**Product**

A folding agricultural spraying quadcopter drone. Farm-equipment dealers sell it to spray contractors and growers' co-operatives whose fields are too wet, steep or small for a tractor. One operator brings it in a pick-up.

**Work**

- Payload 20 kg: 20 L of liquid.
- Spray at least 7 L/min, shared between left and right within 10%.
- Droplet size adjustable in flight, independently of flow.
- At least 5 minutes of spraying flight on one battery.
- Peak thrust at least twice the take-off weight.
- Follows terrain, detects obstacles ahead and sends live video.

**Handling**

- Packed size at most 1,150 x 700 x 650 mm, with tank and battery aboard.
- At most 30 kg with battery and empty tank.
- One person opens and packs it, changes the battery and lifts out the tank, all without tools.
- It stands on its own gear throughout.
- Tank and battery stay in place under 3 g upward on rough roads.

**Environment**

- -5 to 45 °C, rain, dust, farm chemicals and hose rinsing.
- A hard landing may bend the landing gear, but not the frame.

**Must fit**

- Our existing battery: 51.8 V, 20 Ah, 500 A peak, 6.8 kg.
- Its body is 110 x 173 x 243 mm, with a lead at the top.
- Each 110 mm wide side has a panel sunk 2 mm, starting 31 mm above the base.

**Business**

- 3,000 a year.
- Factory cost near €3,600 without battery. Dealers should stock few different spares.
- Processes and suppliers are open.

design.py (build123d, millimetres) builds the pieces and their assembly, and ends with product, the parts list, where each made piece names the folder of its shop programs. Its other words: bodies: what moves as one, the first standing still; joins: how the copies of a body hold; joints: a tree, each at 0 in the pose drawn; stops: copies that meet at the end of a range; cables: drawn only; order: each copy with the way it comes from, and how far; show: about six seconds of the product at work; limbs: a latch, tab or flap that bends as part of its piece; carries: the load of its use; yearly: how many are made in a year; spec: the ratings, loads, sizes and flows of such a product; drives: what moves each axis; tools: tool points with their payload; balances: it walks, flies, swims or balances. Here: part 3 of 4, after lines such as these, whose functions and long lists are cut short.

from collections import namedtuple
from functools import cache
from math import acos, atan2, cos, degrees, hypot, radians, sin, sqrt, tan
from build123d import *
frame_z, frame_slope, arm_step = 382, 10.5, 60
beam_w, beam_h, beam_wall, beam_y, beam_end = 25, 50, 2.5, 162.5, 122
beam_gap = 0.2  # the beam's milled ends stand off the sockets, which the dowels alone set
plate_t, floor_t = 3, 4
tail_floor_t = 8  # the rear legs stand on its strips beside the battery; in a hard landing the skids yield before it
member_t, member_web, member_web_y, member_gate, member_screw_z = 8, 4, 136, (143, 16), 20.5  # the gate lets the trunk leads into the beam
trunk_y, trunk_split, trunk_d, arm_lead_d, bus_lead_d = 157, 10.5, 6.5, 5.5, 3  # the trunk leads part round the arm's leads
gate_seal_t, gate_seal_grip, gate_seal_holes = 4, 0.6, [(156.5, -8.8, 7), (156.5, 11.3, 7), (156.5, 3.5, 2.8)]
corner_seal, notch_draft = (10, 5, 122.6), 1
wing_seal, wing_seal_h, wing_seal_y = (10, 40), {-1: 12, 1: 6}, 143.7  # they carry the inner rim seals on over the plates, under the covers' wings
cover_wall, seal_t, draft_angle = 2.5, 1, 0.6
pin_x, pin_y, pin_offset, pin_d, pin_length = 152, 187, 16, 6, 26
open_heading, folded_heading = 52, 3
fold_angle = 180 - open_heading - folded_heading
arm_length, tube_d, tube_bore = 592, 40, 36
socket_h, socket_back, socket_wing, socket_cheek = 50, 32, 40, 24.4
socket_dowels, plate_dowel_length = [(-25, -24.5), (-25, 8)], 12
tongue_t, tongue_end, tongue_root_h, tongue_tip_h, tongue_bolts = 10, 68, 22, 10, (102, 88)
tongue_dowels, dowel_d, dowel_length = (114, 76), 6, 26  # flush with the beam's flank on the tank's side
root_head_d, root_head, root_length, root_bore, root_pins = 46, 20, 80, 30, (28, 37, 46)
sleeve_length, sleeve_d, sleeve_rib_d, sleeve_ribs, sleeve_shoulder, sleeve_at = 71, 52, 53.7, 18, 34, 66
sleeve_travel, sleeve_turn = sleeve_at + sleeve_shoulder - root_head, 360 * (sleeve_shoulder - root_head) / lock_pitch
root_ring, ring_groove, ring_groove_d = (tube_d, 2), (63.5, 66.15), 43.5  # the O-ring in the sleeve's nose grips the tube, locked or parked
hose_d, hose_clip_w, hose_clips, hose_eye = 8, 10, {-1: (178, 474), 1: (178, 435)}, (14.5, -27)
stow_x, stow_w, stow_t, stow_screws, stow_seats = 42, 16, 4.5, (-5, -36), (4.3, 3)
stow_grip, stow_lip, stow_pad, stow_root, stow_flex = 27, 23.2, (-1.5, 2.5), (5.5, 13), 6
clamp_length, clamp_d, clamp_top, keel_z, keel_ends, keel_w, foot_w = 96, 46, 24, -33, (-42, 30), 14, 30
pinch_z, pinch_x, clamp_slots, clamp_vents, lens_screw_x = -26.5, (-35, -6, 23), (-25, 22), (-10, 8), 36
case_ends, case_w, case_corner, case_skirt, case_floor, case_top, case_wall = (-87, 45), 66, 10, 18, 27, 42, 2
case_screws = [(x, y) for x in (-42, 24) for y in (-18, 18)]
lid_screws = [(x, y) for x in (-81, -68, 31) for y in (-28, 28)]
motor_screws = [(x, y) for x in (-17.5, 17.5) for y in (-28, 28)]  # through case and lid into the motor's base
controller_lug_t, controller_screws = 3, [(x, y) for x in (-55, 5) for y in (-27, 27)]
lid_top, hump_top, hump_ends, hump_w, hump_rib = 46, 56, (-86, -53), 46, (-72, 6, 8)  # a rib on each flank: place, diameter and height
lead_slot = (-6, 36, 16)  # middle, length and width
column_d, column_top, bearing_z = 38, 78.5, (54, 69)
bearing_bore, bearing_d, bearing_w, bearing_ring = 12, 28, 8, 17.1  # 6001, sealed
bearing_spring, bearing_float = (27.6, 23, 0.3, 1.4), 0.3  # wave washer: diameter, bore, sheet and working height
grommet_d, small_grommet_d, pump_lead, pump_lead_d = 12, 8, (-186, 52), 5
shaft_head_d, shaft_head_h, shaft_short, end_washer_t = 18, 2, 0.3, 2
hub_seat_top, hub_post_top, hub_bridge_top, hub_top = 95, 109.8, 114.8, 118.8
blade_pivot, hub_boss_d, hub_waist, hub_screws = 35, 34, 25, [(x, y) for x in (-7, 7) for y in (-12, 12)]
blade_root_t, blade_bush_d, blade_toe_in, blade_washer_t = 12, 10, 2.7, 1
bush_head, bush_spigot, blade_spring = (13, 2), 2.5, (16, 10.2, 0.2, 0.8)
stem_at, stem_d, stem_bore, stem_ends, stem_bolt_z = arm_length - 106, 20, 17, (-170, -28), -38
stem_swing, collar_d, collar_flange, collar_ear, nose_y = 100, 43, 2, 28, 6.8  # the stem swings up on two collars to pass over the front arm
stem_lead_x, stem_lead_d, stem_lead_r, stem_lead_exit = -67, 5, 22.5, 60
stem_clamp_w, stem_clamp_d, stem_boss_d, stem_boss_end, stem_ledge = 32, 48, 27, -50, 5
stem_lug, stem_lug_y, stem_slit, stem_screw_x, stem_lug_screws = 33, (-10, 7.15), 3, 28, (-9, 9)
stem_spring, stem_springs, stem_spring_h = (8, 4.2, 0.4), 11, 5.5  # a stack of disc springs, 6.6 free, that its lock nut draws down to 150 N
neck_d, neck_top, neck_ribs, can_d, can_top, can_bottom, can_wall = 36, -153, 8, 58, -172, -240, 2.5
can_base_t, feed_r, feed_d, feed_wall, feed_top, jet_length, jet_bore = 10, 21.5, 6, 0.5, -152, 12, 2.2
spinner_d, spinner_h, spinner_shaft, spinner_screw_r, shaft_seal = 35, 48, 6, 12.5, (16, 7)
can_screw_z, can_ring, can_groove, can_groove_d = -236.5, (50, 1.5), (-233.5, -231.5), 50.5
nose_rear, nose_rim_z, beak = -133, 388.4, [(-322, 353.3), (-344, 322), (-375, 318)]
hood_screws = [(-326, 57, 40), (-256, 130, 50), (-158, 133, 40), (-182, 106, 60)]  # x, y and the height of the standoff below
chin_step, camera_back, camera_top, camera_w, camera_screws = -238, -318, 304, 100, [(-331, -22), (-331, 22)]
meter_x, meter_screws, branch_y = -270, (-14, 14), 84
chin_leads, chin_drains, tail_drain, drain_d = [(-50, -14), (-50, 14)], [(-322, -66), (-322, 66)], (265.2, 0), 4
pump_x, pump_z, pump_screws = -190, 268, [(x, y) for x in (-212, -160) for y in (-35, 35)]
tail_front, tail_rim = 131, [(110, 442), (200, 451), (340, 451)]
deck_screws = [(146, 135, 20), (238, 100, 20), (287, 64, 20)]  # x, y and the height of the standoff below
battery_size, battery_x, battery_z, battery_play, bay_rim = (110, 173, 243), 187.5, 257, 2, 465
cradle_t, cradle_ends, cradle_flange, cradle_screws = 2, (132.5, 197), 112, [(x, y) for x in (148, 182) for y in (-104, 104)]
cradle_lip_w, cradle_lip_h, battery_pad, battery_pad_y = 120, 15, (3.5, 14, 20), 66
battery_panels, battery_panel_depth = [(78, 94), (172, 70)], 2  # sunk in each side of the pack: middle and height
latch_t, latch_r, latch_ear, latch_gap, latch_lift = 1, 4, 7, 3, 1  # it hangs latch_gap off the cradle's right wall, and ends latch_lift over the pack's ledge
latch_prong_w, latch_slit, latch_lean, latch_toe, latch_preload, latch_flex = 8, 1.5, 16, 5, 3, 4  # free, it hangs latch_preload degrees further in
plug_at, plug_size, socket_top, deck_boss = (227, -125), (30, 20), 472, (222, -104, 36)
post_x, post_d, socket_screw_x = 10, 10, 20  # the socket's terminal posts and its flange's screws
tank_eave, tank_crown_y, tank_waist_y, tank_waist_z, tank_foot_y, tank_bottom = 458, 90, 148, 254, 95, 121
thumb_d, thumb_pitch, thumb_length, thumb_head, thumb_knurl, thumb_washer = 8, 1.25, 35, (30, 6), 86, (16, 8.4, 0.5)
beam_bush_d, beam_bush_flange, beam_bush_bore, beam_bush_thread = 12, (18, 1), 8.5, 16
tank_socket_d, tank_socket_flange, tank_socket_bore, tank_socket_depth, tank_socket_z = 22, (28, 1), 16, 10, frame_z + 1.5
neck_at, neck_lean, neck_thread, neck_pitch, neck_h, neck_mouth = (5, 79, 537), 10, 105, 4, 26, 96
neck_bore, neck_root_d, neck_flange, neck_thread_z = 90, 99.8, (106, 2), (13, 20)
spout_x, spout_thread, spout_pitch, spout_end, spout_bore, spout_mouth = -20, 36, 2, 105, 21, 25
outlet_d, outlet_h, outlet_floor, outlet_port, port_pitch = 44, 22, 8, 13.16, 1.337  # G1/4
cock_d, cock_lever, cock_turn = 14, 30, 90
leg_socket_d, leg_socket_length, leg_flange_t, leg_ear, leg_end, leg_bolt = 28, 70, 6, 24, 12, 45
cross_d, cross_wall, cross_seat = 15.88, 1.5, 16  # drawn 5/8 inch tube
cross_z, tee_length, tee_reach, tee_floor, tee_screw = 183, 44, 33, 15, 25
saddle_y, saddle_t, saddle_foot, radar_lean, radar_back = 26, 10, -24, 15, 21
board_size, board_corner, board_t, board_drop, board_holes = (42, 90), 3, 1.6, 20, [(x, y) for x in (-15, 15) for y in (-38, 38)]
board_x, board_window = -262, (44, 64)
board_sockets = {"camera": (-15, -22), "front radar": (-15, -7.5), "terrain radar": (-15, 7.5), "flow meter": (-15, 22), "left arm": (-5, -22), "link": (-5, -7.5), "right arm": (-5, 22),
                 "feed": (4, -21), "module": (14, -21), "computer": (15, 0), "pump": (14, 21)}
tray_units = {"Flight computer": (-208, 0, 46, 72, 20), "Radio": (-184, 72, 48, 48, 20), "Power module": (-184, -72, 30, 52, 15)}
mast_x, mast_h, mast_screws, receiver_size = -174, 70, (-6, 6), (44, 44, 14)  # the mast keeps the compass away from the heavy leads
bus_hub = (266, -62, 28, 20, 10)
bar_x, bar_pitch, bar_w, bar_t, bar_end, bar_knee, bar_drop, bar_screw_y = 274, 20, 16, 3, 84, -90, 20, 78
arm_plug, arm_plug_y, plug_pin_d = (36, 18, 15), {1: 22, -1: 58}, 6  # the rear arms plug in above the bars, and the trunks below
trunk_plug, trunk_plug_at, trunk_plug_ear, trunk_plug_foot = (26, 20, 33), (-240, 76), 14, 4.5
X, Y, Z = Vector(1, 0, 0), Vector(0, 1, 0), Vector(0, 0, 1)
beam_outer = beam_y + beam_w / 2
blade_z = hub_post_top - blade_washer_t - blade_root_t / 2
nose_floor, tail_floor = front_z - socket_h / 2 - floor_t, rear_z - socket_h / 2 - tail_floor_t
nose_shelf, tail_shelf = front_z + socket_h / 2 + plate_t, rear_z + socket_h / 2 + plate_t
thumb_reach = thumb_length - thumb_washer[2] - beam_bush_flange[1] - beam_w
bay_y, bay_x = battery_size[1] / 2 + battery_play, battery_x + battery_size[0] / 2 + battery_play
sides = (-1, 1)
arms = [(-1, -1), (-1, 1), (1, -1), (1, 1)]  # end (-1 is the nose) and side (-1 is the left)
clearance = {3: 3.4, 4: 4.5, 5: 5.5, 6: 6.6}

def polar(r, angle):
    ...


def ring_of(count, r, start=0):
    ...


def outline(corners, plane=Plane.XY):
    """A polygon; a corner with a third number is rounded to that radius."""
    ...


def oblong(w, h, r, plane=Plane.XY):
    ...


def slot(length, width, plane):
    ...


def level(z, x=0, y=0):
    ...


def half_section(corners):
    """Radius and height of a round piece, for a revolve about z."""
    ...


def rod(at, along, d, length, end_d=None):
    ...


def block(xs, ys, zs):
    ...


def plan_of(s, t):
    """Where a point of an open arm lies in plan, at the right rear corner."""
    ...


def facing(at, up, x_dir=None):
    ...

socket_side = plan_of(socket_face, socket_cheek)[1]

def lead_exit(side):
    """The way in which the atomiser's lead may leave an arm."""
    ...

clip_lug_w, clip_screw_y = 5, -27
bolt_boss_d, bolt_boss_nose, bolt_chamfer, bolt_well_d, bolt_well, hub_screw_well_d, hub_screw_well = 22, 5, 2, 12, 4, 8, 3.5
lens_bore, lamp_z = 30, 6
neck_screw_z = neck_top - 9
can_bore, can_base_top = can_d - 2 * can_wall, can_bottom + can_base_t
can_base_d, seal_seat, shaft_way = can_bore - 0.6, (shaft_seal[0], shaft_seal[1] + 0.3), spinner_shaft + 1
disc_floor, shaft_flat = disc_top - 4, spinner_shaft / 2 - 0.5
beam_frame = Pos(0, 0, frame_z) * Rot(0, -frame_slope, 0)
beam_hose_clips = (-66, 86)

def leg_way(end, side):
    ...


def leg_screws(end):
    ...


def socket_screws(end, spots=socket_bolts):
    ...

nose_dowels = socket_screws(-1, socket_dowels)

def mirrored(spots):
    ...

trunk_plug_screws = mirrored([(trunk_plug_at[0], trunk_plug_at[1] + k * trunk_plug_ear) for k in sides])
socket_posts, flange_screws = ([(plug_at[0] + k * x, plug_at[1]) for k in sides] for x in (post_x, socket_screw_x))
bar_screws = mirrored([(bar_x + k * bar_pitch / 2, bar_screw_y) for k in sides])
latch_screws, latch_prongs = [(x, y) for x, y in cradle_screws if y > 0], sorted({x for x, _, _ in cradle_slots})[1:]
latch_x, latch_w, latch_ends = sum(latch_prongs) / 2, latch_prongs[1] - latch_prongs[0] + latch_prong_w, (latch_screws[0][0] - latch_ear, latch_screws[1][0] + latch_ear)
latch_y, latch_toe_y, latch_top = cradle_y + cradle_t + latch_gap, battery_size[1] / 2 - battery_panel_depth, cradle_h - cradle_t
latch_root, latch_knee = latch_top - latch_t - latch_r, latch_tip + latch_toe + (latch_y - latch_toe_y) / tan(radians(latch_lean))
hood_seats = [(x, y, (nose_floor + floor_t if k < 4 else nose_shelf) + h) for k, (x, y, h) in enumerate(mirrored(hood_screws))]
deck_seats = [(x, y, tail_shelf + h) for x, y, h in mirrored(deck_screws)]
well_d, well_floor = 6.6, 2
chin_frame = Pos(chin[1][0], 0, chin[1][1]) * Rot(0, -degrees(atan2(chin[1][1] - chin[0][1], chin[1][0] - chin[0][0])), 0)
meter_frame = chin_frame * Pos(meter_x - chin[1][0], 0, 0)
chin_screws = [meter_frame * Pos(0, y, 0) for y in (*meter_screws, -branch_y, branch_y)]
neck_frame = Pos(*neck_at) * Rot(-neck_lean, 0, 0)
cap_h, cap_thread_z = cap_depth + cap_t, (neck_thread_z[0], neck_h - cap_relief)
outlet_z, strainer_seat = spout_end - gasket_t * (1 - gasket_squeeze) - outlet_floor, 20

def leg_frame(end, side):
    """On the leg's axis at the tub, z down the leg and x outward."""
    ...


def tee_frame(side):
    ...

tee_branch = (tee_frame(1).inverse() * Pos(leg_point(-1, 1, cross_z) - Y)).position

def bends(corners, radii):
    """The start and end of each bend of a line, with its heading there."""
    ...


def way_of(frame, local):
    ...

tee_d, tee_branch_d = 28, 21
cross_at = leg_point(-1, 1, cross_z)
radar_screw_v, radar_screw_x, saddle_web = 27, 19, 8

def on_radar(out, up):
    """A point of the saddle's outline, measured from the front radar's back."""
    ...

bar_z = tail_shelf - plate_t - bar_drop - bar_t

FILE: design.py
def make_trunk_plug():
    w, d, h = trunk_plug
    with BuildPart() as plug:
        extrude(outline([(-w / 2, 4 - d / 2), (4 - w / 2, -d / 2), (w / 2, -d / 2), (w / 2, d / 2), (4 - w / 2, d / 2), (-w / 2, d / 2 - 4)]), amount=h)
        extrude(oblong(9, 2 * trunk_plug_ear + 8, 3), amount=trunk_plug_foot)
        add([rod((0, k * trunk_plug_ear, 0), Z, clearance[3], trunk_plug_foot) for k in sides], mode=Mode.SUBTRACT)
    return plug.part


def make_receiver_mast():
    with BuildPart() as mast:
        revolve(half_section([(0, 0), (10, 0), (10, 7), (4, 12), (4, mast_h - 8), (15, mast_h - 2), (15, mast_h), (0, mast_h)]), Axis.Z)
        add([rod((0, y, 0), Z, 3, 6) for y in mast_screws], mode=Mode.SUBTRACT)
    return mast.part


def make_box(w, d, h, r=4):
    """An electronic unit on its adhesive pad, standing on z = 0."""
    with BuildPart() as unit:
        extrude(oblong(w, d, r), amount=h)
        chamfer(unit.edges().group_by(Axis.Z)[-1], 1.2)
    return unit.part


def make_radio():
    _, _, w, d, h = tray_units["Radio"]
    with BuildPart() as radio:
        add(make_box(w, d, h))
        with BuildSketch(level(h)):
            with GridLocations(0, 6, 1, 7):
                Rectangle(w, 3.5)
        extrude(amount=-8, mode=Mode.SUBTRACT)  # fins
    return radio.part


def make_front_radar():
    """Its back lies on z = 0, and y is up."""
    with BuildPart() as radar:
        extrude(oblong(75, 60, 4), amount=19)
        extrude(oblong(66, 66, 5, level(19)), amount=5)
        chamfer(radar.edges().group_by(Axis.Z)[-1], 1.5)
        for side in sides:
            port = Plane((side * 37.5, -17, 13), x_dir=Y, z_dir=X * side)  # a capped service socket
            extrude(oblong(18, 9, 2, port), amount=2)
            extrude(oblong(14, 5, 1, port.offset(2)), amount=-1.5, mode=Mode.SUBTRACT)
        add([rod((side * saddle_y, 7, 0), Z, 4, 10) for side in sides], mode=Mode.SUBTRACT)
    return radar.part


def make_terrain_radar():
    """Its top lies on z = 0."""
    with BuildPart() as radar:
        extrude(oblong(66, 96, 5, level(0, -5)), amount=-21)
        chamfer(radar.edges().group_by(Axis.Z)[0], 2)
        extrude(oblong(82, 24, 3, level(0, -5)), amount=-5)
        add([rod((radar_screw_x, side * saddle_y, 0), -Z, 4, 10) for side in sides], mode=Mode.SUBTRACT)
    return radar.part


def make_camera():
    """Between its two lamps; its top lies on z = 0."""
    front, h = -351, 37
    with BuildPart() as camera:
        extrude(slot(camera_w, h, Plane((front, 0, -h / 2), x_dir=Y, z_dir=X)), amount=camera_back - 2 - front)
        chamfer(camera.edges().group_by(Axis.X)[0], 2)
        for y, d in ((-34, 19), (0, 20), (34, 19)):
            add(rod((front, y, -h / 2), -X, d, 4 if y == 0 else 2))
            add(rod((front - 4, y, -h / 2), X, d - 4, 3), mode=Mode.SUBTRACT)
        add([rod((x, y, 0), -Z, 4, 9) for x, y in camera_screws], mode=Mode.SUBTRACT)
    return camera.part


pump_mount_h, pump_stud, pump_inlet, pump_outlet = 15, 10, Vector(-137, 0, 274), Vector(-196, -26, 229)
pump_foot = nose_floor - cover_wall - pump_mount_h


def make_pump():
    head = Plane((pump_x, 0, pump_z), x_dir=(cos(radians(frame_slope)), 0, sin(radians(frame_slope))), z_dir=-Y)
    with BuildPart() as pump:
        extrude(oblong(56, 62, 5, head.offset(-24)), amount=48)
        add(rod((pump_x, 24, pump_z), Y, 52, 38))
        add(rod((pump_x, -24, pump_z), -Y, 46, 14, 36))
        add(block((pump_x - 18, pump_x + 18), (-22, 22), (pump_z, pump_foot - 3)))
        extrude(oblong(66, 84, 6, level(pump_foot, sum(x for x, _ in pump_screws) / 4)), amount=-5)
        add([rod((x, y, pump_foot), -Z, 11, pump_stud + 1) for x, y in pump_screws])
        add([rod((pump_x, 0, 290), X, 15, pump_inlet.X - pump_x), rod(pump_inlet, Z, 17, 25), rod((-164, 0, 290), X, 22, 9), rod(pump_outlet, Y, 14, 34), rod((pump_outlet.X, 0, pump_outlet.Z), Z, 13, 14)])
        add(rod((pump_x, 62, pump_z), -Y, 44.4, 34), mode=Mode.SUBTRACT)
        add([rod((x, y, pump_foot), -Z, 4, pump_stud + 1) for x, y in pump_screws], mode=Mode.SUBTRACT)
        add([rod(pump_inlet, Z, 9, 21), rod((pump_x, 0, 290), X, 8, pump_inlet.X - pump_x), rod(pump_outlet, Y, 7, 30), rod((pump_outlet.X, 0, pump_outlet.Z), Z, 6.6, 24)], mode=Mode.SUBTRACT)
        add(rod((pump_x, -8, pump_z), Y, 46, 16), mode=Mode.SUBTRACT)  # diaphragm chamber
    return pump.part


def make_pump_mount():
    with BuildPart() as mount:
        add([rod((0, 0, 0), Z, 15, pump_mount_h), rod((0, 0, 0), -Z, 4, pump_stud)])
        add(rod((0, 0, pump_mount_h), -Z, 4, 4), mode=Mode.SUBTRACT)
    return mount.part


def make_pump_rotor():
    with BuildPart() as rotor:
        add(rod((pump_x, 28.1, pump_z), Y, 44.2, 36))
        with Locations(*[Location((pump_x + x, 64, pump_z + z), (90, 0, 0)) for x, z in ring_of(5, 14)]):
            Cylinder(4, 6, mode=Mode.SUBTRACT)
    return rotor.part


meter_drop, meter_in, meter_out, branch_pitch, branch_ends, valve_stem = 18, Vector(0, pump_outlet.Y, -34), 30, 15, (56, 103), 11


def make_flow_meter():
    """It hangs from z = 0; the inlet points to the left, as the pump's outlet does, and the tee's outlets to both sides."""
    with BuildPart() as meter:
        extrude(oblong(26, 38, 4), amount=-26)
        add([rod(meter_in, Y, 14, 34), rod((0, 0, meter_in.Z), Z, 13, 10), rod((0, -meter_out, -meter_drop), Y, 14, 2 * meter_out)])
        add([rod((0, y, 0), -Z, 4, 8) for y in meter_screws], mode=Mode.SUBTRACT)
        add([rod(meter_in, Y, 7, 30), rod((0, 0, meter_in.Z), Z, 6.6, -meter_in.Z - meter_drop), rod((0, -meter_out, -meter_drop), Y, hose_d, 2 * meter_out)], mode=Mode.SUBTRACT)
    return meter.part


def make_branch():
    """It hangs from z = 0, its twin ports toward +y."""
    with BuildPart() as branch:
        add(rod((0, branch_ends[0] - branch_y, -meter_drop), Y, 14, 26))
        extrude(slot(branch_pitch + 14.5, 14.5, Plane((0, -6, -meter_drop), x_dir=X, z_dir=Y)), amount=branch_ends[1] - branch_y + 6)
        add(rod((0, 0, 0), -Z, 11, meter_drop))
        add([rod((0, 0, 0), -Z, 4, 8), rod((0, branch_ends[0] - branch_y, -meter_drop), Y, hose_d, branch_y - branch_ends[0] + 2)], mode=Mode.SUBTRACT)
        add([rod((k * branch_pitch / 2, -3, -meter_drop), Y, hose_d, branch_ends[1] - branch_y + 3) for k in sides], mode=Mode.SUBTRACT)
        add(rod((-branch_pitch / 2, 1, -meter_drop), X, 5, branch_pitch), mode=Mode.SUBTRACT)
    return branch.part


def make_drip_valve():
    """A spring keeps it shut against the tank's head; its stems plug into the meter and the branch."""
    length = branch_ends[0] - meter_out
    with BuildPart() as valve:
        revolve(half_section([(2.5, -valve_stem), (hose_d / 2, -valve_stem), (hose_d / 2, 0), (7.5, 0, 1), (7.5, length, 1), (hose_d / 2, length), (hose_d / 2, length + valve_stem), (2.5, length + valve_stem)]), Axis.Z)
    return valve.part


def make_port_plug():
    with BuildPart() as plug:
        revolve(half_section([(0, -15), (hose_d / 2 - 0.5, -15), (hose_d / 2, -14), (hose_d / 2, 0), (5, 0), (5, 4, 1), (0, 4)]), Axis.Z)
    return plug.part


def make_battery():
    w, d, h = battery_size
    plug = Vector(plug_at[0] - battery_x, plug_at[1], socket_top - battery_z)
    with BuildPart() as battery:
        extrude(oblong(w, d, 12), amount=h + 5)
        extrude(oblong(w - 20, d - 48, 6, level(h - 5)), amount=10, mode=Mode.SUBTRACT)
        add([block((-w, w), (-32, 32), (h - 5, h + 5)), block((2, 30), (-d, d), (h + 2, h + 5))], mode=Mode.SUBTRACT)  # they part the top's rim into corner pads
        extrude(oblong(w + 2, d + 2, 13, level(h - 16)) - oblong(w - 1.6, d - 1.6, 11.2, level(h - 16)), amount=1, mode=Mode.SUBTRACT)  # the lid's seam
        for side in sides:
            for z, tall in battery_panels:
                extrude(oblong(w - 26, tall, 8, Plane((0, side * d / 2, z), x_dir=X, z_dir=Y * side)), amount=-battery_panel_depth, mode=Mode.SUBTRACT)
        for y in (-48, -16, 16, 48):
            extrude(oblong(18, h - 40, 4, Plane((w / 2, y, h / 2 - 5), x_dir=Y, z_dir=X)), amount=-2, mode=Mode.SUBTRACT)
        with BuildSketch(Plane.YZ.offset(4)):
            with BuildLine():
                strap = ThreePointArc((-d / 2 + 18, h + 3), (0, h + 12), (d / 2 - 18, h + 3))
            SlotArc(strap, 4)
        extrude(amount=24)
        extrude(oblong(plug_size[0] - 2, plug_size[1], 5, level(plug.Z, plug.X, plug.Y)), amount=31)
        add(block((-16, 16), (-d / 2 - 10, -d / 2 + 10), (h - 12, h + 5)))
        with BuildLine() as lead:
            Spline((0, -d / 2, h), (-3, -97, h + 42), (21, -112, h + 73), (plug.X, plug.Y + 1, h + 50), plug + Z * 27, tangents=((0, -0.2, 1), (0, 0, -1)))
        with BuildSketch(Plane(lead.line @ 0, x_dir=X, z_dir=lead.line % 0)):
            RectangleRounded(25, 15, 5)
        sweep(path=lead.line)
    return battery.part


def make_power_socket():
    """Its two sleeved posts reach down through the plate to the bus bars."""
    seat = level(tail_shelf, *plug_at)
    with BuildPart() as socket:
        extrude(oblong(*plug_size, 3, seat), amount=socket_top - tail_shelf)
        extrude(oblong(2 * socket_screw_x + 8, plug_size[1], 4, seat), amount=3)
        add([rod((x, y, tail_shelf), -Z, post_d, plate_t + bar_drop) for x, y in socket_posts])
        add([*(rod((x, y, bar_z + bar_t), Z, 5, 11) for x, y in socket_posts), *(rod((x, y, tail_shelf), Z, clearance[3], 3) for x, y in flange_screws)], mode=Mode.SUBTRACT)
    return socket.part


def make_socket_cover():
    """Its collar grips the socket and fills the deck's window; the cap hangs open on its strap, beside the deck."""
    (x, y), (w, d) = plug_at, plug_size
    with BuildPart() as cover:
        extrude(oblong(w + 4.2, d + 4.2, 4.8, level(socket_top, x, y)), amount=-12)
        strap = [(y - d / 2 - 1, socket_top), (y - d / 2 - 9, socket_top, 5), (y - d / 2 - 15, socket_top - 9), (y - d / 2 - 13, socket_top - 10), (y - d / 2 - 8, socket_top - 2, 3), (y - d / 2 - 1, socket_top - 2)]
        extrude(outline(strap, Plane.YZ.offset(x)), amount=5, both=True)
        lid = Plane((x, y - d / 2 - 15, socket_top - 19), x_dir=X, z_dir=(0, -cos(radians(20)), sin(radians(20))))
        extrude(oblong(w + 5, d + 3, 5, lid.offset(-2)), amount=7)
        extrude(oblong(w, d - 2, 3, lid.offset(5)), amount=-5, mode=Mode.SUBTRACT)
        extrude(oblong(w, d, 3, level(socket_top, x, y)), amount=-12, mode=Mode.SUBTRACT)
    return cover.part


def make_p_clip():
    """It hangs from z = 0, and holds a hose that runs along x."""
    with BuildPart() as clip:
        add(block((-5, 5), (-4, 9), (-1.2, 0)))
        add(rod((-5, 9, -hose_d / 2 - 1.4), X, hose_d + 2.6, 10))
        add([rod((-5, 9, -hose_d / 2 - 1.4), X, hose_d + 0.2, 10), rod((0, 0, 0), -Z, 3.2, 2)], mode=Mode.SUBTRACT)
    return clip.part


# ---------------------------------------------------------------- standard parts

screw_heads = {"ISO4762": {3: (5.5, 3), 4: (7, 4)}, "ISO7380": {3: (5.7, 1.65), 4: (7.6, 2.2), 5: (9.5, 2.75), 6: (10.5, 3.3)},
               "ISO10642": {3: (6.72, 1.86), 4: (8.96, 2.48)}, "TAPPING": {2.9: (5.5, 2.4), 3.5: (6.6, 2.9)}, "WOOD": {3.5: (7, 1.75)}}


@cache
def make_screw(name):
    standard, size = name.split()
    d, length = map(float, size.lstrip("M").split("x"))
    head_d, h = screw_heads.get(standard, {d: (d, 0)})[d]
    r, top = head_d / 2, h
    if standard in ("ISO10642", "WOOD"):
        head, top = [(d / 2, -h), (r, 0)], 0
    elif standard == "ISO4026":
        head = [(d / 2, 0)]
    elif standard == "ISO4762":
        head = [(d / 2, 0), (r, 0), (r, h * 0.9), (r - h * 0.1, h)]
    else:
        head = [(d / 2, 0), (r, 0), (r, h * 0.2), (r * 0.8, h * 0.65), (r * 0.45, h)]
    tip = [(d * 0.1, -length), (d / 2, d * 0.8 - length)] if standard in ("TAPPING", "WOOD") else [(d * 0.38, -length), (d / 2, d * 0.12 - length)]
    with BuildPart() as screw:
        revolve(half_section([(0, -length), *tip, *head, (0, top)]), Axis.Z)
        with BuildSketch(level(top)):
            RegularPolygon(d * 0.3, 6, major_radius=False)
        extrude(amount=-d * 0.35, mode=Mode.SUBTRACT)
    return screw.part


def make_thumb_screw():
    d, h = thumb_head
    with BuildPart() as screw:
        add(rod((0, 0, 0), Z, d, h))
        chamfer(screw.edges().filter_by(GeomType.CIRCLE), 0.12 * h)
        with Locations((0, 0, h / 2)), PolarLocations(d / 2, thumb_knurl):
            Box(0.6, 0.6, h, rotation=(0, 0, 45), mode=Mode.SUBTRACT)
        add(rod((0, 0, 0), -Z, thumb_d, thumb_length))
        chamfer(screw.edges().group_by(Axis.Z)[0], 0.6 * thumb_pitch)
    return screw.part


def make_lock_nut():
    with BuildPart() as nut:
        with BuildSketch():
            RegularPolygon(3.5, 6, major_radius=False)
        extrude(amount=3.2)
        add(rod((0, 0, 3.2), Z, 6.6, 1.8, 5.6))
        Hole(2)
    return nut.part


def make_standoff(length):
    """M3, with a stud of 6 mm."""
    flats, undercut = 5.5, 0.75
    with BuildPart() as standoff:
        add(rod((0, 0, 0), Z, 1.18 * flats, length))
        chamfer(standoff.edges().filter_by(GeomType.CIRCLE), 0.08 * flats)
        with BuildSketch():
            RegularPolygon(flats / 2, 6, major_radius=False, rotation=30)
        extrude(amount=length, mode=Mode.INTERSECT)
        add(rod((0, 0, length), -Z, 3, 6), mode=Mode.SUBTRACT)
        add([rod((0, 0, 0), -Z, 2.35, undercut), rod((0, 0, -undercut), -Z, 3, 6 - undercut)])
        chamfer(standoff.edges().group_by(Axis.Z)[0], 0.3)
    return standoff.part


def make_pin(d, length):
    with BuildPart() as pin:
        Cylinder(d / 2, length, align=(Align.CENTER, Align.CENTER, Align.MIN))
        chamfer(pin.edges().filter_by(GeomType.CIRCLE), d / 10)
    return pin.part


def make_o_ring(bore, cord):
    with BuildPart() as ring:
        Torus((bore + cord) / 2, cord / 2)
    return ring.part


# ---------------------------------------------------------------- where each copy sits, and how it goes in

places, bodies, joins, joints, limbs, stops, drives, order = {}, {"frame": []}, [], [], [], [], [], []
FLIP = Rot(180, 0, 0)


def xyz(v):
    return [round(c, 4) + 0.0 for c in Vector(v)]


def fit(name, *locations, on="frame"):
    """Places copies of a piece on a body, and gives their names."""
    first = len(places.setdefault(name, []))
    places[name] += locations
    names = [f"{name}-{first + k + 1}" for k in range(len(locations))]
    bodies.setdefault(on, []).extend(names)
    return names


def join(some, others, how):
    joins.extend([a, b, how] for a in some for b in others)


def put(names, way=None, travel=40):
    return {"put": names} if way is None else {"put": names, "from": xyz(way), "travel": travel}


def let_down(names, travel, plumb=None):
    """From above. With plumb, it comes down ahead of the tank's overhang and slants in under it; only that much of the way's end is straight down."""
    ahead, slant = 10, 50
    return put(names, Z, travel) if plumb is None else {"put": names, "path": [[0, 0, plumb], [-ahead, 0, slant], [0, 0, travel - plumb - slant]]}


def group(name, *steps):
    """Builds these steps aside, and gives the name by which the group goes in."""
    order.append({"group": name, "steps": list(steps)})
    return ["@" + name]


def at_each(spots, z, frame=Location(), turn=Location()):
    return [frame * Pos(x, y, z) * turn for x, y, *_ in spots]


def arm_frame(end, side, heading=None):
    """On the joint face, x out along the folded arm and z up."""
    heading = degrees(atan2(side * sin(radians(folded_heading)), -end * cos(radians(folded_heading)))) if heading is None else heading
    return Pos(end * pin_x, side * pin_y, frame_z + end * arm_step / 2) * Rot(0, 0, heading) * Pos(0, -end * side * pin_offset, 0)


def socket_frame(end, side):
    return arm_frame(end, side, degrees(atan2(side * sin(radians(open_heading)), end * cos(radians(open_heading)))))


def handed(end, side, turn=FLIP):
    return Location() if end * side > 0 else turn


def arm_name(end, side):
    return f"{'front' if end < 0 else 'rear'} {'left' if side < 0 else 'right'}"


def stem_frame(side):
    """On the stem's axis at the tube's centre, y toward the body."""
    return arm_frame(1, side) * Pos(stem_at, 0, 0) * handed(1, side, Rot(0, 0, 180))


def bush_frame(side):
    return facing((0, side * beam_outer, frame_z), Y * side)


def lay_side_frame(side, sockets):
    """The dowels go in while the sockets are still free, and set them on the beam; only then are its screws tightened."""
    beam = fit("Side beam", Pos(0, side * beam_y, 0) * beam_frame)
    steps = [put(beam)]
    for end in sides:
        frame, socket = socket_frame(end, side), sockets[end, side]
        spots = {x: (end * x, side * beam_outer, frame_z + end * arm_step / 2) for x in tongue_dowels + tongue_bolts}
        grommet, dowels = fit("Socket grommet", frame * facing((-socket_back, 0, 0), -X)), fit("Beam dowel", *(facing(spots[x], Y * side) * Pos(0, 0, -beam_w) for x in tongue_dowels))
        join(grommet, socket, "press")
        join(dowels, socket + beam, "glue")
        steps += [put(group(f"{arm_name(end, side)} socket", put(socket), put(grommet, way_of(frame, -X), 15)), way_of(beam_frame, X * end), 70),
                  put(dowels, Y * side), put(fit("Beam screw", *(facing(spots[x], Y * side) for x in tongue_bolts)), Y * side)]
    bush = fit("Beam bush", bush_frame(side))
    join(bush, beam, "glue")
    return group(f"{'left' if side < 0 else 'right'} side frame", *steps, put(bush, Y * side))


def lay_plate_dowels(z):
    """Two for each front socket, flush with the plate's outside. They are bonded into the sockets before the plate's screws are tightened."""
    dowels = fit("Plate dowel", *at_each(nose_dowels, z))
    for k, socket in enumerate(bodies_named("Arm socket")[:2]):
        join(dowels[2 * k:2 * k + 2], [socket], "glue")
    return dowels


def lay_frame():
    sockets = {arm: fit("Arm socket", socket_frame(*arm) * handed(*arm)) for arm in arms}
    steps = [put(fit("Nose floor plate", Pos(0, 0, nose_floor))), *(put(lay_side_frame(side, sockets), Z) for side in sides),
             put(lay_plate_dowels(nose_floor), -Z), put(fit("Plate screw", *at_each(socket_screws(-1), nose_floor, turn=FLIP)), -Z),
             put(fit("Tail floor plate", Pos(0, 0, tail_floor)), -Z), put(fit("Tail plate screw", *at_each(socket_screws(1), tail_floor, turn=FLIP)), -Z)]
    for end in sides:
        back, z = end * (beam_end + member_t), frame_z + end * arm_step / 2
        at = facing((back, 0, z), -X * end, Y)
        member, gates = fit("Cross member", at), fit("Gate seal", *(at * Pos(0, 0, member_t + beam_gap + gate_seal_grip) * turn for turn in (Pos(0, 0, -gate_seal_t), Rot(0, 180, 0))))
        pads = fit("Corner seal", *(Pos(back, side * (corner_seal[2] + corner_seal[1] / 2), z) * Rot(side * notch_draft, 0, 90 - 90 * end) for side in sides))
        pads += fit("Battery pad", *(Pos(back, side * battery_pad_y, z) for side in sides if end > 0))
        join(gates + pads, member, "glue")
        steps.append(put(group(f"{'front' if end < 0 else 'rear'} cross member", put(member), put(gates, -X * end), put(pads, X * end)), Z, 60))
    clips = {}
    for side in sides:
        steps.append(put(fit("Member screw", *(facing((end * (beam_end + member_t / 2), side * socket_side, frame_z + end * arm_step / 2 + k * member_screw_z), Y * side) for end in sides for k in sides)), Y * side))
        for end in sides:
            clip = facing((end * (stow_x - side * stow_w / 2), side * beam_outer, frame_z + end * arm_step / 2), X * side * end, Y * side)
            clips[end, side] = fit("Stowage clip", clip), clip
            steps += [put(clips[end, side][0], Y * side), put(fit("Clip screw", *(clip * facing((x, y, stow_w / 2), X) for x, y in zip(stow_seats, stow_screws))), Y * side)]
        under_beam = [Pos(0, side * beam_y, 0) * beam_frame * Pos(x, 0, -beam_h / 2) * Rot(0, 0, 90 - 90 * side) for x in beam_hose_clips]
        steps += [put(fit("P-clip", *under_beam), -Z), put(fit("Standoff screw", *(p * Pos(0, 0, -1.2) * FLIP for p in under_beam)), way_of(beam_frame, -Z))]
    steps += [put(fit("Trunk plug", *at_each(mirrored([trunk_plug_at]), nose_floor + floor_t)), Z), put(fit("Small screw", *at_each(trunk_plug_screws, nose_floor + floor_t + trunk_plug_foot)), Z)]
    return steps, sockets, clips


def lay_tubs():
    down = way_of(chin_frame, -Z)
    tub, tail_tub = fit("Nose tub", Location()), fit("Tail tub", Location())
    seal, tail_seal = (fit(f"{end} seal", Location()) + fit(f"{end} inner seal", Location()) for end in ("Nose", "Tail"))
    join(seal, tub, "glue")
    join(tail_seal, tail_tub, "glue")
    meter = fit("Flow meter", meter_frame)
    manifold = [put(meter)]
    for side in sides:
        frame = meter_frame * Pos(0, side * branch_y, 0) * Rot(0, 0, 90 - 90 * side)
        valve = fit("Anti-drip valve", frame * facing((0, meter_out - branch_y, -meter_drop), Y))
        branch = fit("Branch fitting", frame) + fit("Branch collar", *(frame * facing((k * branch_pitch / 2, branch_ends[1] - branch_y, -meter_drop), Y) for k in sides))
        plug = fit("Port plug", frame * facing((-side * branch_pitch / 2, branch_ends[1] - branch_y + 3, -meter_drop), Y))
        join(valve + plug, branch[:1], "press")
        join(valve, meter, "press")
        manifold += [put(part, Y * side, 20) for part in (valve, branch, plug)]
    bushes = fit("Lead grommet", *at_each(chin_leads, cover_wall + 0.03, chin_frame))
    join(bushes, tub, "press")
    nose = group("nose tub", put(tub), put(seal, Z), put(bushes, -down, 15), put(fit("Camera", Pos(0, 0, camera_top)), -Z, 60), put(fit("Unit screw", *at_each(camera_screws, camera_top + cover_wall)), Z),
                 put(group("manifold", *manifold), down), put(fit("Unit screw", *(p * Pos(0, 0, cover_wall) for p in chin_screws)), -down))
    pads = fit("Battery pad", *(Pos(bay_x, side * battery_pad_y, bay_rim) * Rot(0, -1, 0) * Pos(0, 0, tail_shelf - 2 - bay_rim) * Rot(0, 0, 180) for side in sides))
    join(pads, tail_tub, "glue")
    tail = group("tail tub", put(tail_tub), put(tail_seal, Z), put(pads, -X))
    pump, rotor = fit("Pump", Location()), fit("Pump rotor", Location(), on="pump rotor")
    joints.append({"name": "pump", "type": "hinge", "on": "frame", "moves": "pump rotor", "at": [pump_x, 0, pump_z], "axis": [0, 1, 0]})
    drives.append({"joint": "pump", "by": pump + rotor, "rated": 0.3, "peak": 0.6, "speed": 18000})
    grommet = fit("Pump lead grommet", Pos(*pump_lead, nose_floor + floor_t))
    join(grommet, bodies_named("Nose floor plate"), "press")
    unit = group("pump", put(pump + rotor), put(fit("Pump mount", *at_each(pump_screws, pump_foot)), Z))
    return [put(nose, -Z, 120), put(grommet, Z), put(unit, -Z, 80), put(fit("Pump screw", *at_each(pump_screws, nose_floor + floor_t)), Z),
            put(tail, -Z, 100), put(fit("Battery cradle", Pos(0, 0, battery_z)), -Z), put(fit("Cradle screw", *at_each(cradle_screws, tail_floor + tail_floor_t)), Z),
            {**put(fit("Battery latch", Pos(0, 0, battery_z))), "path": [[0, 0, -9], [0, 25, 0]]},
            put(fit("Lock nut", *(Pos(*spot, battery_z + latch_top - latch_t * (spot in latch_screws)) * FLIP for spot in cradle_screws)), -Z)]

def lay_gear():
    skids = {}
    for side, name in zip(sides, ("Left skid", "Right skid")):
        tee = tee_frame(side)
        steps = [put(fit(name, Location())), put(fit("Leg tee", tee), -leg_way(-1, side), 170), put(fit("Small fixing screw", tee * facing((-tee_d / 2, 0, 0), -X)), way_of(tee, -X))]
        for end in sides:
            leg = leg_frame(end, side)
            r = leg_socket_d / 2 + 0.8 - 1.1 * (leg_bolt + 10 - 3.5) / (leg_socket_length + 10)
            socket = fit("Leg socket", leg)
            join(socket, bodies_named(name), "glue")
            steps += [put(socket, -leg_way(end, side), 70), put(fit("Cross bolt", leg * facing((0, r, leg_bolt), Y)), way_of(leg, Y), 50),
                      put(fit("Lock nut", leg * facing((0, -r, leg_bolt), -Y)), way_of(leg, -Y))]
        skids[side] = group(name.lower(), *steps)
    axle = Pos(cross_at.X, 0, cross_z)
    saddles = [axle * Pos(0, side * saddle_y + saddle_t / 2, 0) * Rot(90, 0, 0) for side in sides]
    back = Vector(*polar(1, -radar_lean), 0)
    radar = saddles[0] * facing((*on_radar(0, radar_screw_v - 7), saddle_t / 2 - saddle_y), -back, Z)
    bar = group("radar bar", put(fit("Cross tube", axle)), *(put(fit("Radar saddle", s), Y * side, 130) for s, side in zip(saddles, sides)),
                put(fit("Set screw", *(s * facing((0, -cross_d / 2 - 8, saddle_t / 2), -Y) for s in saddles)), -Z),
                put(fit("Terrain radar", axle * Pos(0, 0, saddle_foot)), -Z), put(fit("Radar screw", *(s * facing((radar_screw_x, saddle_foot + saddle_web, saddle_t / 2), Y) for s in saddles)), Z),
                put(fit("Front radar", radar), way_of(radar, Z)), put(fit("Radar screw", *(s * facing((*on_radar(saddle_web, radar_screw_v), saddle_t / 2), back) for s in saddles)), way_of(radar, -Z)))
    gear = group("landing gear", put(bar), *(put(skids[side], Y * side) for side in sides),
                 *(put(fit("Small fixing screw", tee_frame(side) * facing(tee_branch * tee_screw + Y * tee_branch_d / 2, Y)), way_of(tee_frame(side), Y)) for side in sides))
    return [put(gear, -Z, 120), put(fit("Leg screw", *at_each(leg_screws(-1), nose_floor + floor_t)) + fit("Rear leg screw", *at_each(leg_screws(1), tail_floor + tail_floor_t)), Z)]


def lay_tray():
    """The board's sockets and the front arms' plugs lie under its windows."""
    plate, below = fit("Electronics tray", Pos(0, 0, nose_shelf - plate_t)), Pos(board_x, 0, nose_shelf - plate_t)
    units = [fit(unit, Pos(*size[:2], nose_shelf))[0] for unit, size in tray_units.items()]
    mast, receiver = fit("Receiver mast", Pos(mast_x, 0, nose_shelf)), fit("Satellite receiver", Pos(mast_x, 0, nose_shelf + mast_h))
    join(units, plate, "glue")
    join(receiver, mast, "glue")
    return group("electronics tray", put(plate), put(fit(f"Standoff {board_drop}", *at_each(board_holes, 0, below, FLIP)), -Z), put(fit("Power board", below * Pos(0, 0, -board_drop - board_t)), -Z),
                 put(fit("Standoff screw", *at_each(board_holes, -board_drop - board_t, below, FLIP)), -Z), put(units, Z), put(mast, Z),
                 put(fit("Small screw", *(Pos(mast_x, y, nose_shelf - plate_t) * FLIP for y in mast_screws)), -Z), put(receiver, Z))


def lay_top_plate():
    """The rear arms' plugs lie under its window; the trunks are plugged in before it is lowered."""
    plate, hub = fit("Tail top plate", Pos(0, 0, tail_shelf - plate_t)), fit("Bus hub", Pos(*bus_hub[:2], tail_shelf))
    bars = fit("Plus bar", Pos(0, 0, bar_z)) + fit("Minus bar", Pos(0, 0, bar_z))
    plugs = {way: fit("Arm plug", *(facing((bar_x, side * y, bar_z + bar_t * (way > 0)), Z * way, X) for side in sides)) for way, y in arm_plug_y.items()}
    join(plugs[-1] + plugs[1], bars, "solder")
    join(hub, plate, "glue")
    rail = group("bus bars", put(plugs[-1][:1]), *(put([bar], Z) for bar in bars), put(plugs[-1][1:], -Z), put(plugs[1], Z))
    return group("tail top plate", put(plate), put(fit("Power socket", Location()), Z), put(fit("Small screw", *at_each(flange_screws, tail_shelf + 3)), Z), put(hub, Z),
                 put(fit("Bar standoff", *at_each(bar_screws, tail_shelf - plate_t, turn=FLIP)), -Z), put(rail, -Z),
                 put(fit("Terminal screw", *at_each(socket_posts, bar_z, turn=FLIP)) + fit("Small screw", *at_each(bar_screws, bar_z, turn=FLIP)), -Z))


def lay_shelves():
    """They go on after the arms, whose leads are drawn into the open tubs and plugged in before hood and deck close."""
    steps = []
    for end, shelf, top in ((-1, lay_tray(), nose_shelf), (1, lay_top_plate(), tail_shelf)):
        x, cover, plate = (nose_rear - cover_wall / 2, "Hood", "Electronics tray") if end < 0 else (tail_front + cover_wall, "Deck", "Tail top plate")
        strips = fit(f"{cover} wing seal", *(Pos(x - wing_seal[0] / 2, side * wing_seal_y, top + wing_seal_h[end] / 2) for side in sides))
        join(strips, bodies_named(plate), "glue")
        steps += [let_down(shelf, 90, 35 if end < 0 else None), *([put(lay_plate_dowels(top - plate_dowel_length), Z)] if end < 0 else []),
                  put(fit("Plate screw", *at_each(socket_screws(end), top)), Z), put(strips, Z)]
    for cover, screws, seats in (("Hood", hood_screws, hood_seats), ("Deck", deck_screws, deck_seats)):
        posts = [fit(f"Standoff {h}", Pos(x, y, z - h))[0] for (x, y, h), (_, _, z) in zip(mirrored(screws), seats)]
        steps += [put(posts, Z), let_down(fit(cover, Location()), 130, 15 if cover == "Hood" else None), put(fit("Standoff screw", *(Pos(x, y, z + well_floor) for x, y, z in seats)), Z)]
    cover = fit("Socket cover", Location())
    join(cover, bodies_named("Power socket"), "press")
    return [*steps, put(cover, Z)]


def lay_motor(name, pod):
    """The blades' thrust goes through the end screw into the upper bearing, and on to the lip of the base. The lower bearing slides, and a wave washer preloads both."""
    arm, rotor = f"{name} arm", f"{name} rotor"
    base, stator, ring, cap, shaft = fit("Motor base", pod, on=arm), fit("Stator", pod, on=arm), *(fit(part, pod, on=rotor) for part in ("Magnet ring", "Bell cap", "Motor shaft"))
    seats = [pod * Pos(0, 0, z) for z in bearing_z]
    outer, inner = fit("Bearing outer ring", *seats, on=arm), fit("Bearing inner ring", *seats, on=rotor)
    join(outer[1:], base, "press")
    join(inner, shaft, "press")
    join(stator, base, "glue")
    join(ring, cap, "press")
    join(shaft, cap, "press")
    bell = group(f"{name} bell", put(cap), put(shaft, Z, 50), put(ring, -Z), put(fit("Shaft spacer", pod * Pos(0, 0, bearing_z[1] + bearing_w), on=rotor), -Z, 50))
    # Direct drive. Its propeller lifts 11.8 kg in loaded hover at about 2450 rpm and 4.6 N m, and 29 kg at about 3750 rpm and 11.6 N m.
    drives.append({"joint": rotor, "by": stator + ring, "rated": 6.5, "peak": 14, "speed": 25200})
    return group(f"{name} motor", put(base), put([outer[1], inner[1]], -Z, 50), put(fit("Bearing spring", seats[1] * Pos(0, 0, -bearing_spring[3]), on=arm), -Z),
                 put(fit("Bearing spacer", seats[0] * Pos(0, 0, bearing_w), on=arm), -Z),
                 put(fit("Inner spacer", seats[0] * Pos(0, 0, bearing_w), on=rotor), -Z), put([outer[0], inner[0]], -Z),
                 put(stator, Z, 50), put(bell, Z, 50), put(fit("End washer", seats[0] * Pos(0, 0, -end_washer_t), on=rotor), -Z), put(fit("End screw", seats[0] * Pos(0, 0, -end_washer_t) * FLIP, on=rotor), -Z))


def lay_atomiser(side, clamp):
    name, stem = arm_name(1, side), stem_frame(side)
    arm, disc = f"{name} stem", f"{name} atomiser"
    stator, rotor = fit("Atomiser stator", stem, on=arm), fit("Atomiser rotor", stem, on=disc)
    base, feed = fit("Atomiser base", stem, on=arm), fit("Feed tube", stem * Pos(0, feed_r, can_bottom - 1), on=arm)
    housing, tube = fit("Atomiser housing", stem, on=arm), fit("Stem", stem, on=arm)
    jet, seal = fit("Metering jet", stem * Pos(0, feed_r, feed_top), on=arm), fit("Shaft seal", stem * Pos(0, 0, can_base_top - seal_seat[1] + shaft_seal[1]) * FLIP, on=arm)
    join(feed, base + jet, "glue")
    join(feed + tube, housing, "glue")  # silicone sealant, here and round the lead, keeps rain out of the motor's room
    join(tube, clamp, "glue")
    join(seal, base, "press")
    joints.append({"name": disc, "type": "hinge", "on": arm, "moves": disc, "at": xyz((stem * Pos(0, 0, can_bottom)).position), "axis": [0, 0, -1]})  # its drag tightens the disc screw
    # Direct drive. Half of the pump's 8 L/min, brought to the rim's speed at 16000 rpm, asks 0.28 N m.
    drives.append({"joint": disc, "by": stator + rotor, "rated": 0.3, "peak": 0.6, "speed": 96000})
    works = group(f"{name} atomiser drive", put(base), put(feed, Z, 60), put(fit("Base seal", stem * Pos(0, 0, sum(can_groove) / 2), on=arm), -Z),
                  put(seal, Z, 60), put(stator + rotor, Z, 70),
                  put(fit("Atomiser motor screw", *at_each([(0, k * spinner_screw_r) for k in sides], can_bottom, stem, FLIP), on=arm), -Z),
                  put(fit("Atomiser disc", stem, on=disc), -Z), put(fit("Disc washer", stem * Pos(0, 0, disc_floor - 2.5), on=disc), -Z),
                  put(fit("Disc screw", stem * Pos(0, 0, disc_floor - 2.5) * FLIP, on=disc), -Z))
    unit = group(disc, put(housing), put(works, -Z, 110), put(jet, Z),
                 *(put(fit("Small screw", stem * facing((k * can_d / 2, 0, can_screw_z), X * k), on=arm), way_of(stem, X * k)) for k in sides),
                 put(tube, Z), put(fit("Small fixing screw", stem * facing((stem_d / 2 + 2.6, 0, neck_screw_z), X), on=arm), way_of(stem, X)))
    return [put(unit, -Z), put(fit("Cross bolt", stem * facing((stem_boss_d / 2, 0, stem_bolt_z), X), on=arm), way_of(stem, X), 45),
            put(fit("Lock nut", stem * facing((-stem_boss_d / 2, 0, stem_bolt_z), -X), on=arm), way_of(stem, -X), 15)]


def lay_arm(end, side, socket, stow_clip, stow_frame):
    name, frame, hand = arm_name(end, side), arm_frame(end, side), end * side
    arm, sleeve_body, rotor = (f"{name} {part}" for part in ("arm", "sleeve", "rotor"))
    pod, out, left = frame * Pos(arm_length, 0, 0), way_of(frame, X), way_of(frame, Y)
    inward, upright = left * hand, Rot(0, 90, 0) * Rot(0, 0, 90)  # upright: a piece's z along the arm, its y up
    pivot = Pos(end * pin_x, side * pin_y, frame.position.Z)
    root, ring = fit("Arm root", frame * handed(end, side), on=arm), fit("Root seal", frame * Pos(sleeve_at + sum(ring_groove) / 2, 0, 0) * upright, on=sleeve_body)
    tube, sleeve = fit("Front arm tube" if end < 0 else "Rear arm tube", frame, on=arm), fit("Lock sleeve", frame * Pos(sleeve_at, 0, 0) * upright, on=sleeve_body)
    pins = {k: fit("Root pin", *(frame * facing((s, k * (tube_d / 2 - 0.1), 0), -Y * k) for s in root_pins), on=arm) for k in sides}
    join(tube + pins[-1] + pins[1], root, "glue")
    lock = group(sleeve_body, put(sleeve), put(ring, out, 15))
    steps = [put(root), put(tube, out, 80), *(put(pins[k], left * k) for k in sides), put(lock, out, 600)]
    for s in hose_clips[end]:
        at = frame * Pos(s, 0, 0) * handed(end, side, Rot(0, 0, 180)) * upright * Pos(0, 0, -hose_clip_w / 2)
        clip = fit("Hose clip", at, on=arm)
        join(clip, tube, "clamp")
        steps += [put(clip, out, 660 - s), put(fit("Hose clip screw", at * facing((-clip_lug_w, clip_screw_y, hose_clip_w / 2), -X), on=arm), -inward)]
    if end > 0:
        at = stem_frame(side) * upright
        stem = f"{name} stem"
        swivel = fit("Stem clamp", at, on=stem)
        collars = fit("Stem collar", *(at * Rot(0, 0, -stem_swing / 2) * turn * Pos(0, 0, -stem_clamp_w / 2) for turn in (Location(), FLIP)[::side]), on=arm)
        exits = [pod * facing(X * stem_lead_x + lead_exit(k) * tube_d / 2, lead_exit(k)) for k in (-side, side)]
        bush, blank = fit("Stem lead grommet", exits[0], on=arm), fit("Blind grommet", exits[1], on=arm)
        join(collars, tube, "glue")
        join(bush + blank, tube, "press")
        # Two stacks of disc springs give about 10 N m of friction: the stem's weight asks 1.1 N m, and a hand swings it with 40 N.
        # Their nuts are set to the stacks' height, whatever the bore's size; 0.1 of wear in the bore costs a quarter of the friction, and half a turn restores it.
        joints.append({"name": stem, "type": "hinge", "on": arm, "moves": stem, "at": xyz(at.position), "axis": xyz(-out * side), "range": [0, stem_swing], "holds_by": swivel + collars[:1]})
        stops.extend({"joint": stem, "at": angle, "between": swivel + collars[:1]} for angle in (0, stem_swing))
        under, over = ([at * facing((stem_screw_x, y - k * (abs(z) - 4) * tan(radians(1)), z), Y * k) for z in stem_lug_screws] for y, k in zip(stem_lug_y, sides))
        steps += [put(collars[:1], out, 190), put(swivel, out, 190), put(collars[1:], out, 190), put(bush, way_of(exits[0], Z)), put(blank, way_of(exits[1], Z)),
                  put(fit("Stem spring", *over, on=stem), Z), put(fit("Stem clamp screw", *(seat * Pos(0, 0, stem_spring_h) for seat in over), on=stem), Z), put(fit("Lock nut", *under, on=stem), -Z)]
    at = pod * Pos(clamp_length / 2, 0, 0) * upright
    clamp, lens, lamp, case, controller = (fit(part, p, on=arm) for part, p in (("Pod clamp", pod), ("Lamp lens", at), ("Lamp", at), ("Controller case", pod), ("Controller", pod)))
    join(clamp, tube, "clamp")
    join(lamp, lens, "glue")
    steps += [put(clamp, out, 110), put(fit("Pinch screw", *(pod * facing((x, -keel_w / 2, pinch_z), -Y) for x in pinch_x), on=arm), -left),
              put(group(f"{name} lamp", put(lens), put(lamp, -out)), out), *(put(fit("Small screw", pod * facing((lens_screw_x, k * clamp_d / 2, 0), Y * k), on=arm), left * k) for k in sides),
              put(case, Z), put(fit("Case screw", *at_each(case_screws, case_floor, pod), on=arm), Z), put(controller, Z),
              put(fit("Small screw", *at_each(controller_screws, case_floor + controller_lug_t, pod), on=arm), Z), put(fit("Controller lid", pod, on=arm), Z),
              put(fit("Lid screw", *at_each(lid_screws, lid_top, pod), on=arm), Z), put(lay_motor(name, pod), Z), put(fit("Motor screw", *at_each(motor_screws, case_skirt, pod, FLIP), on=arm), -Z, 45)]
    if end > 0:
        steps += lay_atomiser(side, swivel)
    pin = fit("Hinge pin", pivot * Pos(0, 0, -pin_length / 2))
    join(pin, socket, "glue")
    opened, clip_fingers = {f"{name} fold": fold_angle}, {f"{name} finger {label}": k for label, k in zip("ab", sides)}
    limbs.extend({"name": finger, "of": stow_clip[0], "box": [[stow_seats[1] + 0.1, min(k * stow_root[1], k * 40), -1], [70, max(k * stow_root[1], k * 40), stow_w + 1]], "range": [0, stow_flex],
                  "at": xyz((stow_frame * Pos(stow_root[0], k * stow_root[1], stow_w / 2)).position), "axis": xyz(way_of(stow_frame, Z * k))} for finger, k in clip_fingers.items())
    joints.extend([{"name": f"{name} fold", "type": "hinge", "on": "frame", "moves": arm, "at": xyz(pivot.position), "axis": [0, 0, -hand], "range": [0, fold_angle],
                    "after": dict.fromkeys(clip_fingers, stow_flex), "holds_by": stow_clip + sleeve},
                   {"name": f"{name} lock", "type": "turn-slide", "on": arm, "moves": sleeve_body, "at": xyz(frame.position), "axis": xyz(-out), "after": opened,
                    "range": [sleeve_at + sleeve_length + hose_clip_w / 2 - hose_clips[end][0], sleeve_travel]},
                   {"name": rotor, "type": "hinge", "on": arm, "moves": rotor, "at": xyz(pod.position), "axis": [0, 0, -hand], "after": {f"{arm_name(e, side)} fold": fold_angle for e in sides}}])
    stops.extend([{"joint": f"{name} fold", "at": fold_angle, "between": root + socket}, {"joint": f"{name} fold", "at": 0, "between": sleeve + stow_clip}])
    spread_fingers = {finger: xyz(way_of(stow_frame, Y * k) * (stow_grip - stow_lip)) for finger, k in clip_fingers.items()}
    return [{**put(group(arm, *steps), Y * side, 90), "aside": spread_fingers}, put(pin, Z, 45)]


def lay_propeller(end, side):
    name, hand = arm_name(end, side), end * side
    pod, rotor = arm_frame(end, side) * Pos(arm_length, 0, 0), f"{name} rotor"
    pivots, seat, blades = [(0, k * blade_pivot) for k in sides], fit("Hub seat", pod, on=rotor), []
    washers = fit("Friction washer", *at_each(pivots, hub_seat_top + blade_spring[3], pod), on=rotor)
    for k, label, washer in zip(sides, "ab", washers):
        body, at = f"{name} blade {label}", pod * Pos(0, k * blade_pivot, blade_z) * Rot(0, 0, 180 + k * blade_toe_in)
        blades += fit("Clockwise blade" if hand > 0 else "Anticlockwise blade", at, on=body)
        swing = 180 + 2 * blade_toe_in
        joints.append({"name": body, "type": "hinge", "on": rotor, "moves": body, "at": xyz(at.position), "axis": [0, 0, -k], "range": [0, swing], "after": {f"{name} fold": fold_angle / 2},
                       "holds_by": [washer, blades[-1]]})
        stops.extend({"joint": body, "at": angle, "between": blades[-1:] + seat} for angle in (0, swing))
    bushes = fit("Blade bush", *at_each(pivots, 0, pod), on=rotor)
    join(bushes, seat, "press")
    # The bolt clamps the bridge on the bush. A wave spring on the seat loads the friction washers from below, so that the blade's lift bears on the bridge and not on the spring.
    unit = group(f"{name} propeller", put(seat), put(bushes, -Z), put(fit("Blade spring", *at_each(pivots, hub_seat_top, pod), on=rotor), Z),
                 put(washers, Z), *(put([blade], Z) for blade in blades[::-hand]),
                 put(fit("Friction washer", *at_each(pivots, blade_z + blade_root_t / 2, pod), on=rotor), Z), put(fit("Hub bridge", pod, on=rotor), Z),
                 put(fit("Blade bolt", *at_each(pivots, hub_top - bolt_well, pod), on=rotor), Z))
    return [put(unit, Z, 60), put(fit("Hub screw", *at_each(hub_screws, hub_bridge_top - hub_screw_well, pod), on=rotor), Z, 50)]


def lay_tank_screw(side):
    """Seven turns free the tank, and the screw stays in its bush for thirteen more. It is tightened on its spring washer, not on the tank."""
    name, seat = f"{'left' if side < 0 else 'right'} tank screw", bush_frame(side) * Pos(0, 0, beam_bush_flange[1])
    washer, screw = fit("Tank screw washer", seat, on=name), fit("Tank screw", seat * Pos(0, 0, thumb_washer[2]), on=name)
    joints.append({"name": name, "type": "screw", "on": "frame", "moves": name, "at": xyz(bush_frame(side).position), "axis": [0, side, 0], "pitch": thumb_pitch,
                   "range": [0, 360 * (thumb_reach + beam_bush_thread) / thumb_pitch], "comes_out": True, "after": {f"{arm_name(end, side)} fold": fold_angle for end in sides},
                   "holds_by": [*washer, bodies_named("Beam bush")[sides.index(side)]]})
    return [put(washer, Y * side), put(screw, Y * side)]


def lay_tank():
    """It drops into its well, and two thumb screws keep it down. The folded arms cover their heads, so it goes in before the arms."""
    tank, outlet, up = fit("Tank", Location()), Pos(spout_x, 0, outlet_z), way_of(neck_frame, Z)
    cap, gasket = fit("Tank cap", neck_frame, on="cap"), fit("Cap gasket", neck_frame * Pos(0, 0, neck_h), on="cap")
    neck, spout = fit("Filler neck", neck_frame), fit("Spout", Pos(spout_x, 0, spout_end))
    sockets = fit("Tank socket", *(facing((0, side * tank_waist_y, tank_socket_z), Y * side) for side in sides))
    join(neck + spout + sockets, tank, "weld")
    vent = fit("Vent valve", neck_frame * Pos(0, 0, cap_h), on="cap")
    join(gasket, cap, "press")
    join(vent, cap, "snap")
    joints.append({"name": "cap", "type": "screw", "on": "frame", "moves": "cap", "at": list(neck_at), "axis": xyz(up), "pitch": neck_pitch, "range": [0, 360 * (neck_thread_z[1] - cap_thread_z[0]) / neck_pitch], "comes_out": True})
    elbow, cock = fit("Outlet elbow", outlet), fit("Outlet cock", outlet, on="cock")
    joints.append({"name": "cock", "type": "hinge", "on": "frame", "moves": "cock", "at": xyz(outlet.position), "axis": [0, 0, 1], "range": [0, cock_turn], "holds_by": cock + elbow})
    stops.extend({"joint": "cock", "at": angle, "between": cock + elbow} for angle in (0, cock_turn))
    lid = group("cap", put(cap), put(gasket, -up), put(vent, up, 15))
    unit = group("tank", put(tank), put(neck, up), put(spout, -Z), *(put([socket], Y * side) for socket, side in zip(sockets, sides)),
                 put(fit("Strainer", outlet * Pos(0, 0, outlet_floor)), -Z, 60), put(fit("Tank outlet", outlet), -Z), put(elbow + cock, -Z), put(lid, up))
    # Before the tank is lifted out, the arms are opened, its screws backed off, the cock shut, and the suction hose pulled from it.
    join(tank, bodies_named("Side beam"), "rests")
    return [put(unit, Z, 480), *(step for side in sides for step in lay_tank_screw(side))]


def lay_battery():
    """It drops into its cradle, and the latch keeps it down."""
    battery = fit("Battery", Pos(battery_x, 0, battery_z))
    join(battery, bodies_named("Battery cradle"), "rests")
    limbs.append({"name": "battery latch", "of": bodies_named("Battery latch")[0], "box": [[latch_ends[0] - 1, 0, 0], [latch_ends[1] + 1, cradle_flange, latch_root]],
                  "at": xyz((latch_x, latch_y + latch_t / 2, battery_z + latch_root)), "axis": [1, 0, 0], "range": [0, latch_flex]})
    return [{**put(battery, Z, 280), "aside": {"battery latch": [0, battery_panel_depth + 0.3, 0]}}]


def bodies_named(name):
    return [f"{name}-{k + 1}" for k in range(len(places[name]))]


main_steps, arm_sockets, stow_clips = lay_frame()
main_steps += lay_tubs() + lay_gear() + lay_tank()
for arm in arms[::-1]:
    main_steps += lay_arm(*arm, arm_sockets[arm], *stow_clips[arm])
main_steps += lay_shelves()
for arm in arms:
    main_steps += lay_propeller(*arm)
main_steps += lay_battery()
order += main_steps


# ---------------------------------------------------------------- leads and hoses


def run(body, d, *corners, frame=Location()):
    """Points and headings along straights and bends of a little over three diameters."""
    corners = [(frame * Pos(Vector(c))).position for c in corners]
    points = [(corners[0], corners[1] - corners[0]), *(p for bend in bends(corners, [3.25 * d] * len(corners)) for p in bend), (corners[-1], corners[-1] - corners[-2])]
    return [[body, xyz(p), xyz(way.normalized())] for k, (p, way) in enumerate(points) if k == 0 or (p - points[k - 1][0]).length > 1.5]


def cable(d, finish, *runs):
    return {"d": d, "finish": finish, "through": [point for points in runs for point in points]}


board_top = Vector(board_x, 0, nose_shelf - plate_t - board_drop)
over_board, over_tray, over_bars, pair_half = board_top.Z + 14, nose_shelf + 11, bar_z + bar_t + 8.5, trunk_d / 2 + 0.05
lead_colours = {1: "red rubber", -1: "black rubber"}


def from_board(name, z=over_board):
    """Up from one of the board's sockets."""
    at = board_top + board_sockets[name]
    return [at, Vector(at.X, at.Y, z)]


def from_hub(lane, y):
    """From the bus hub down through the top plate's window, and along the battery's well to the left."""
    x, z, face = bar_x - lane, tail_shelf + bus_hub[4] / 2, bus_hub[1] + bus_hub[3] / 2
    return [(x, face, z), (x, face + 16, z), (x, face + 16, over_bars), (x, 15.5 - y, over_bars), (x - 15.5, -y, over_bars), (188, -y, over_bars)]


def arm_leads(end, side):
    arm, frame, hand = f"{arm_name(end, side)} arm", arm_frame(end, side), end * side
    pod, z, leads = frame * Pos(arm_length, 0, 0), frame.position.Z, []
    for k, d, t, dz in ((-1, arm_lead_d, -1, -3), (1, arm_lead_d, -1, 3), (0, bus_lead_d, -5.6, 0)):
        turn, face = (Vector(end * plan_of(s, t)[0], side * plan_of(s, t)[1], z + dz) for s in (-socket_back - 4, -1))
        if k and end < 0:
            start = [(x, side * trunk_plug_at[1], z + dz) for x in (trunk_plug_at[0] + trunk_plug[0] / 2, -148)]
        elif k:
            high = bar_z + bar_t + arm_plug[2] / 2 + dz
            start = [(bar_x, side * (arm_plug_y[1] + arm_plug[1] / 2), high), *((x, side * 104, h) for x, h in ((bar_x, high), (205, high), (172, z + dz), (147, z + dz)))]
        elif end < 0:
            socket, above = from_board("left arm" if side < 0 else "right arm")
            start = [socket, above, (above.X, side * 100, above.Z), (-178, side * 100, above.Z), (-152, side * 114, z)]
        else:
            top = tail_shelf + bus_hub[4] / 2
            far = [(bar_x - 4, bus_hub[1] + bus_hub[3] / 2, top), (bar_x - 4, -20, top), (bar_x - 12, 10, top), (bar_x - 18.5, 46, tail_shelf - 5.5), (bar_x - 18.5, 81, over_bars), (240, 96.5, over_bars), (188, 96.5, over_bars)]
            start = [*(from_hub(18.5, 96.5) if side < 0 else far), (168, side * 112, over_bars), (153, side * 128, z)]
        rise, lane = (arm_length + lead_slot[0] - 7, 4) if k else (arm_length + lead_slot[0] - 14, 11)
        leads.append(cable(d, lead_colours.get(k, "grey rubber"), run("frame", d, *start, turn, face),
                           run(arm, d, (1, hand * t, dz), (root_length + 20, hand * t, dz), (rise - 100, k * 3, lane), (rise, k * 3, lane), (rise, k * 3, case_floor), frame=frame)))
    leads.append(cable(2.5, "black rubber", run(arm, 2.5, (7, 0, case_floor), (7, 0, 0), (clamp_length / 2 + lamp_z, 0, 0), frame=pod)))
    if end > 0:
        # The atomiser's lead hangs in a bow, which leaves it about 30 mm to spare at either end of the stem's swing.
        x, y, hole = stem_at - arm_length, -side * stem_lead_r, [X * stem_lead_x + lead_exit(-side) * r for r in (2, 30)]
        leads.append(cable(stem_lead_d, "black rubber", run(arm, stem_lead_d, (-2, 0, case_floor), (-2, 0, -1), *hole, frame=pod),
                           run(f"{arm_name(end, side)} stem", stem_lead_d, (stem_lead_x + 14, y - side * 16, -88), (stem_lead_x + 14, y - side * 10, -112), (x, y, -142), (x, y, can_base_top + spinner_h), frame=pod)))
    return leads
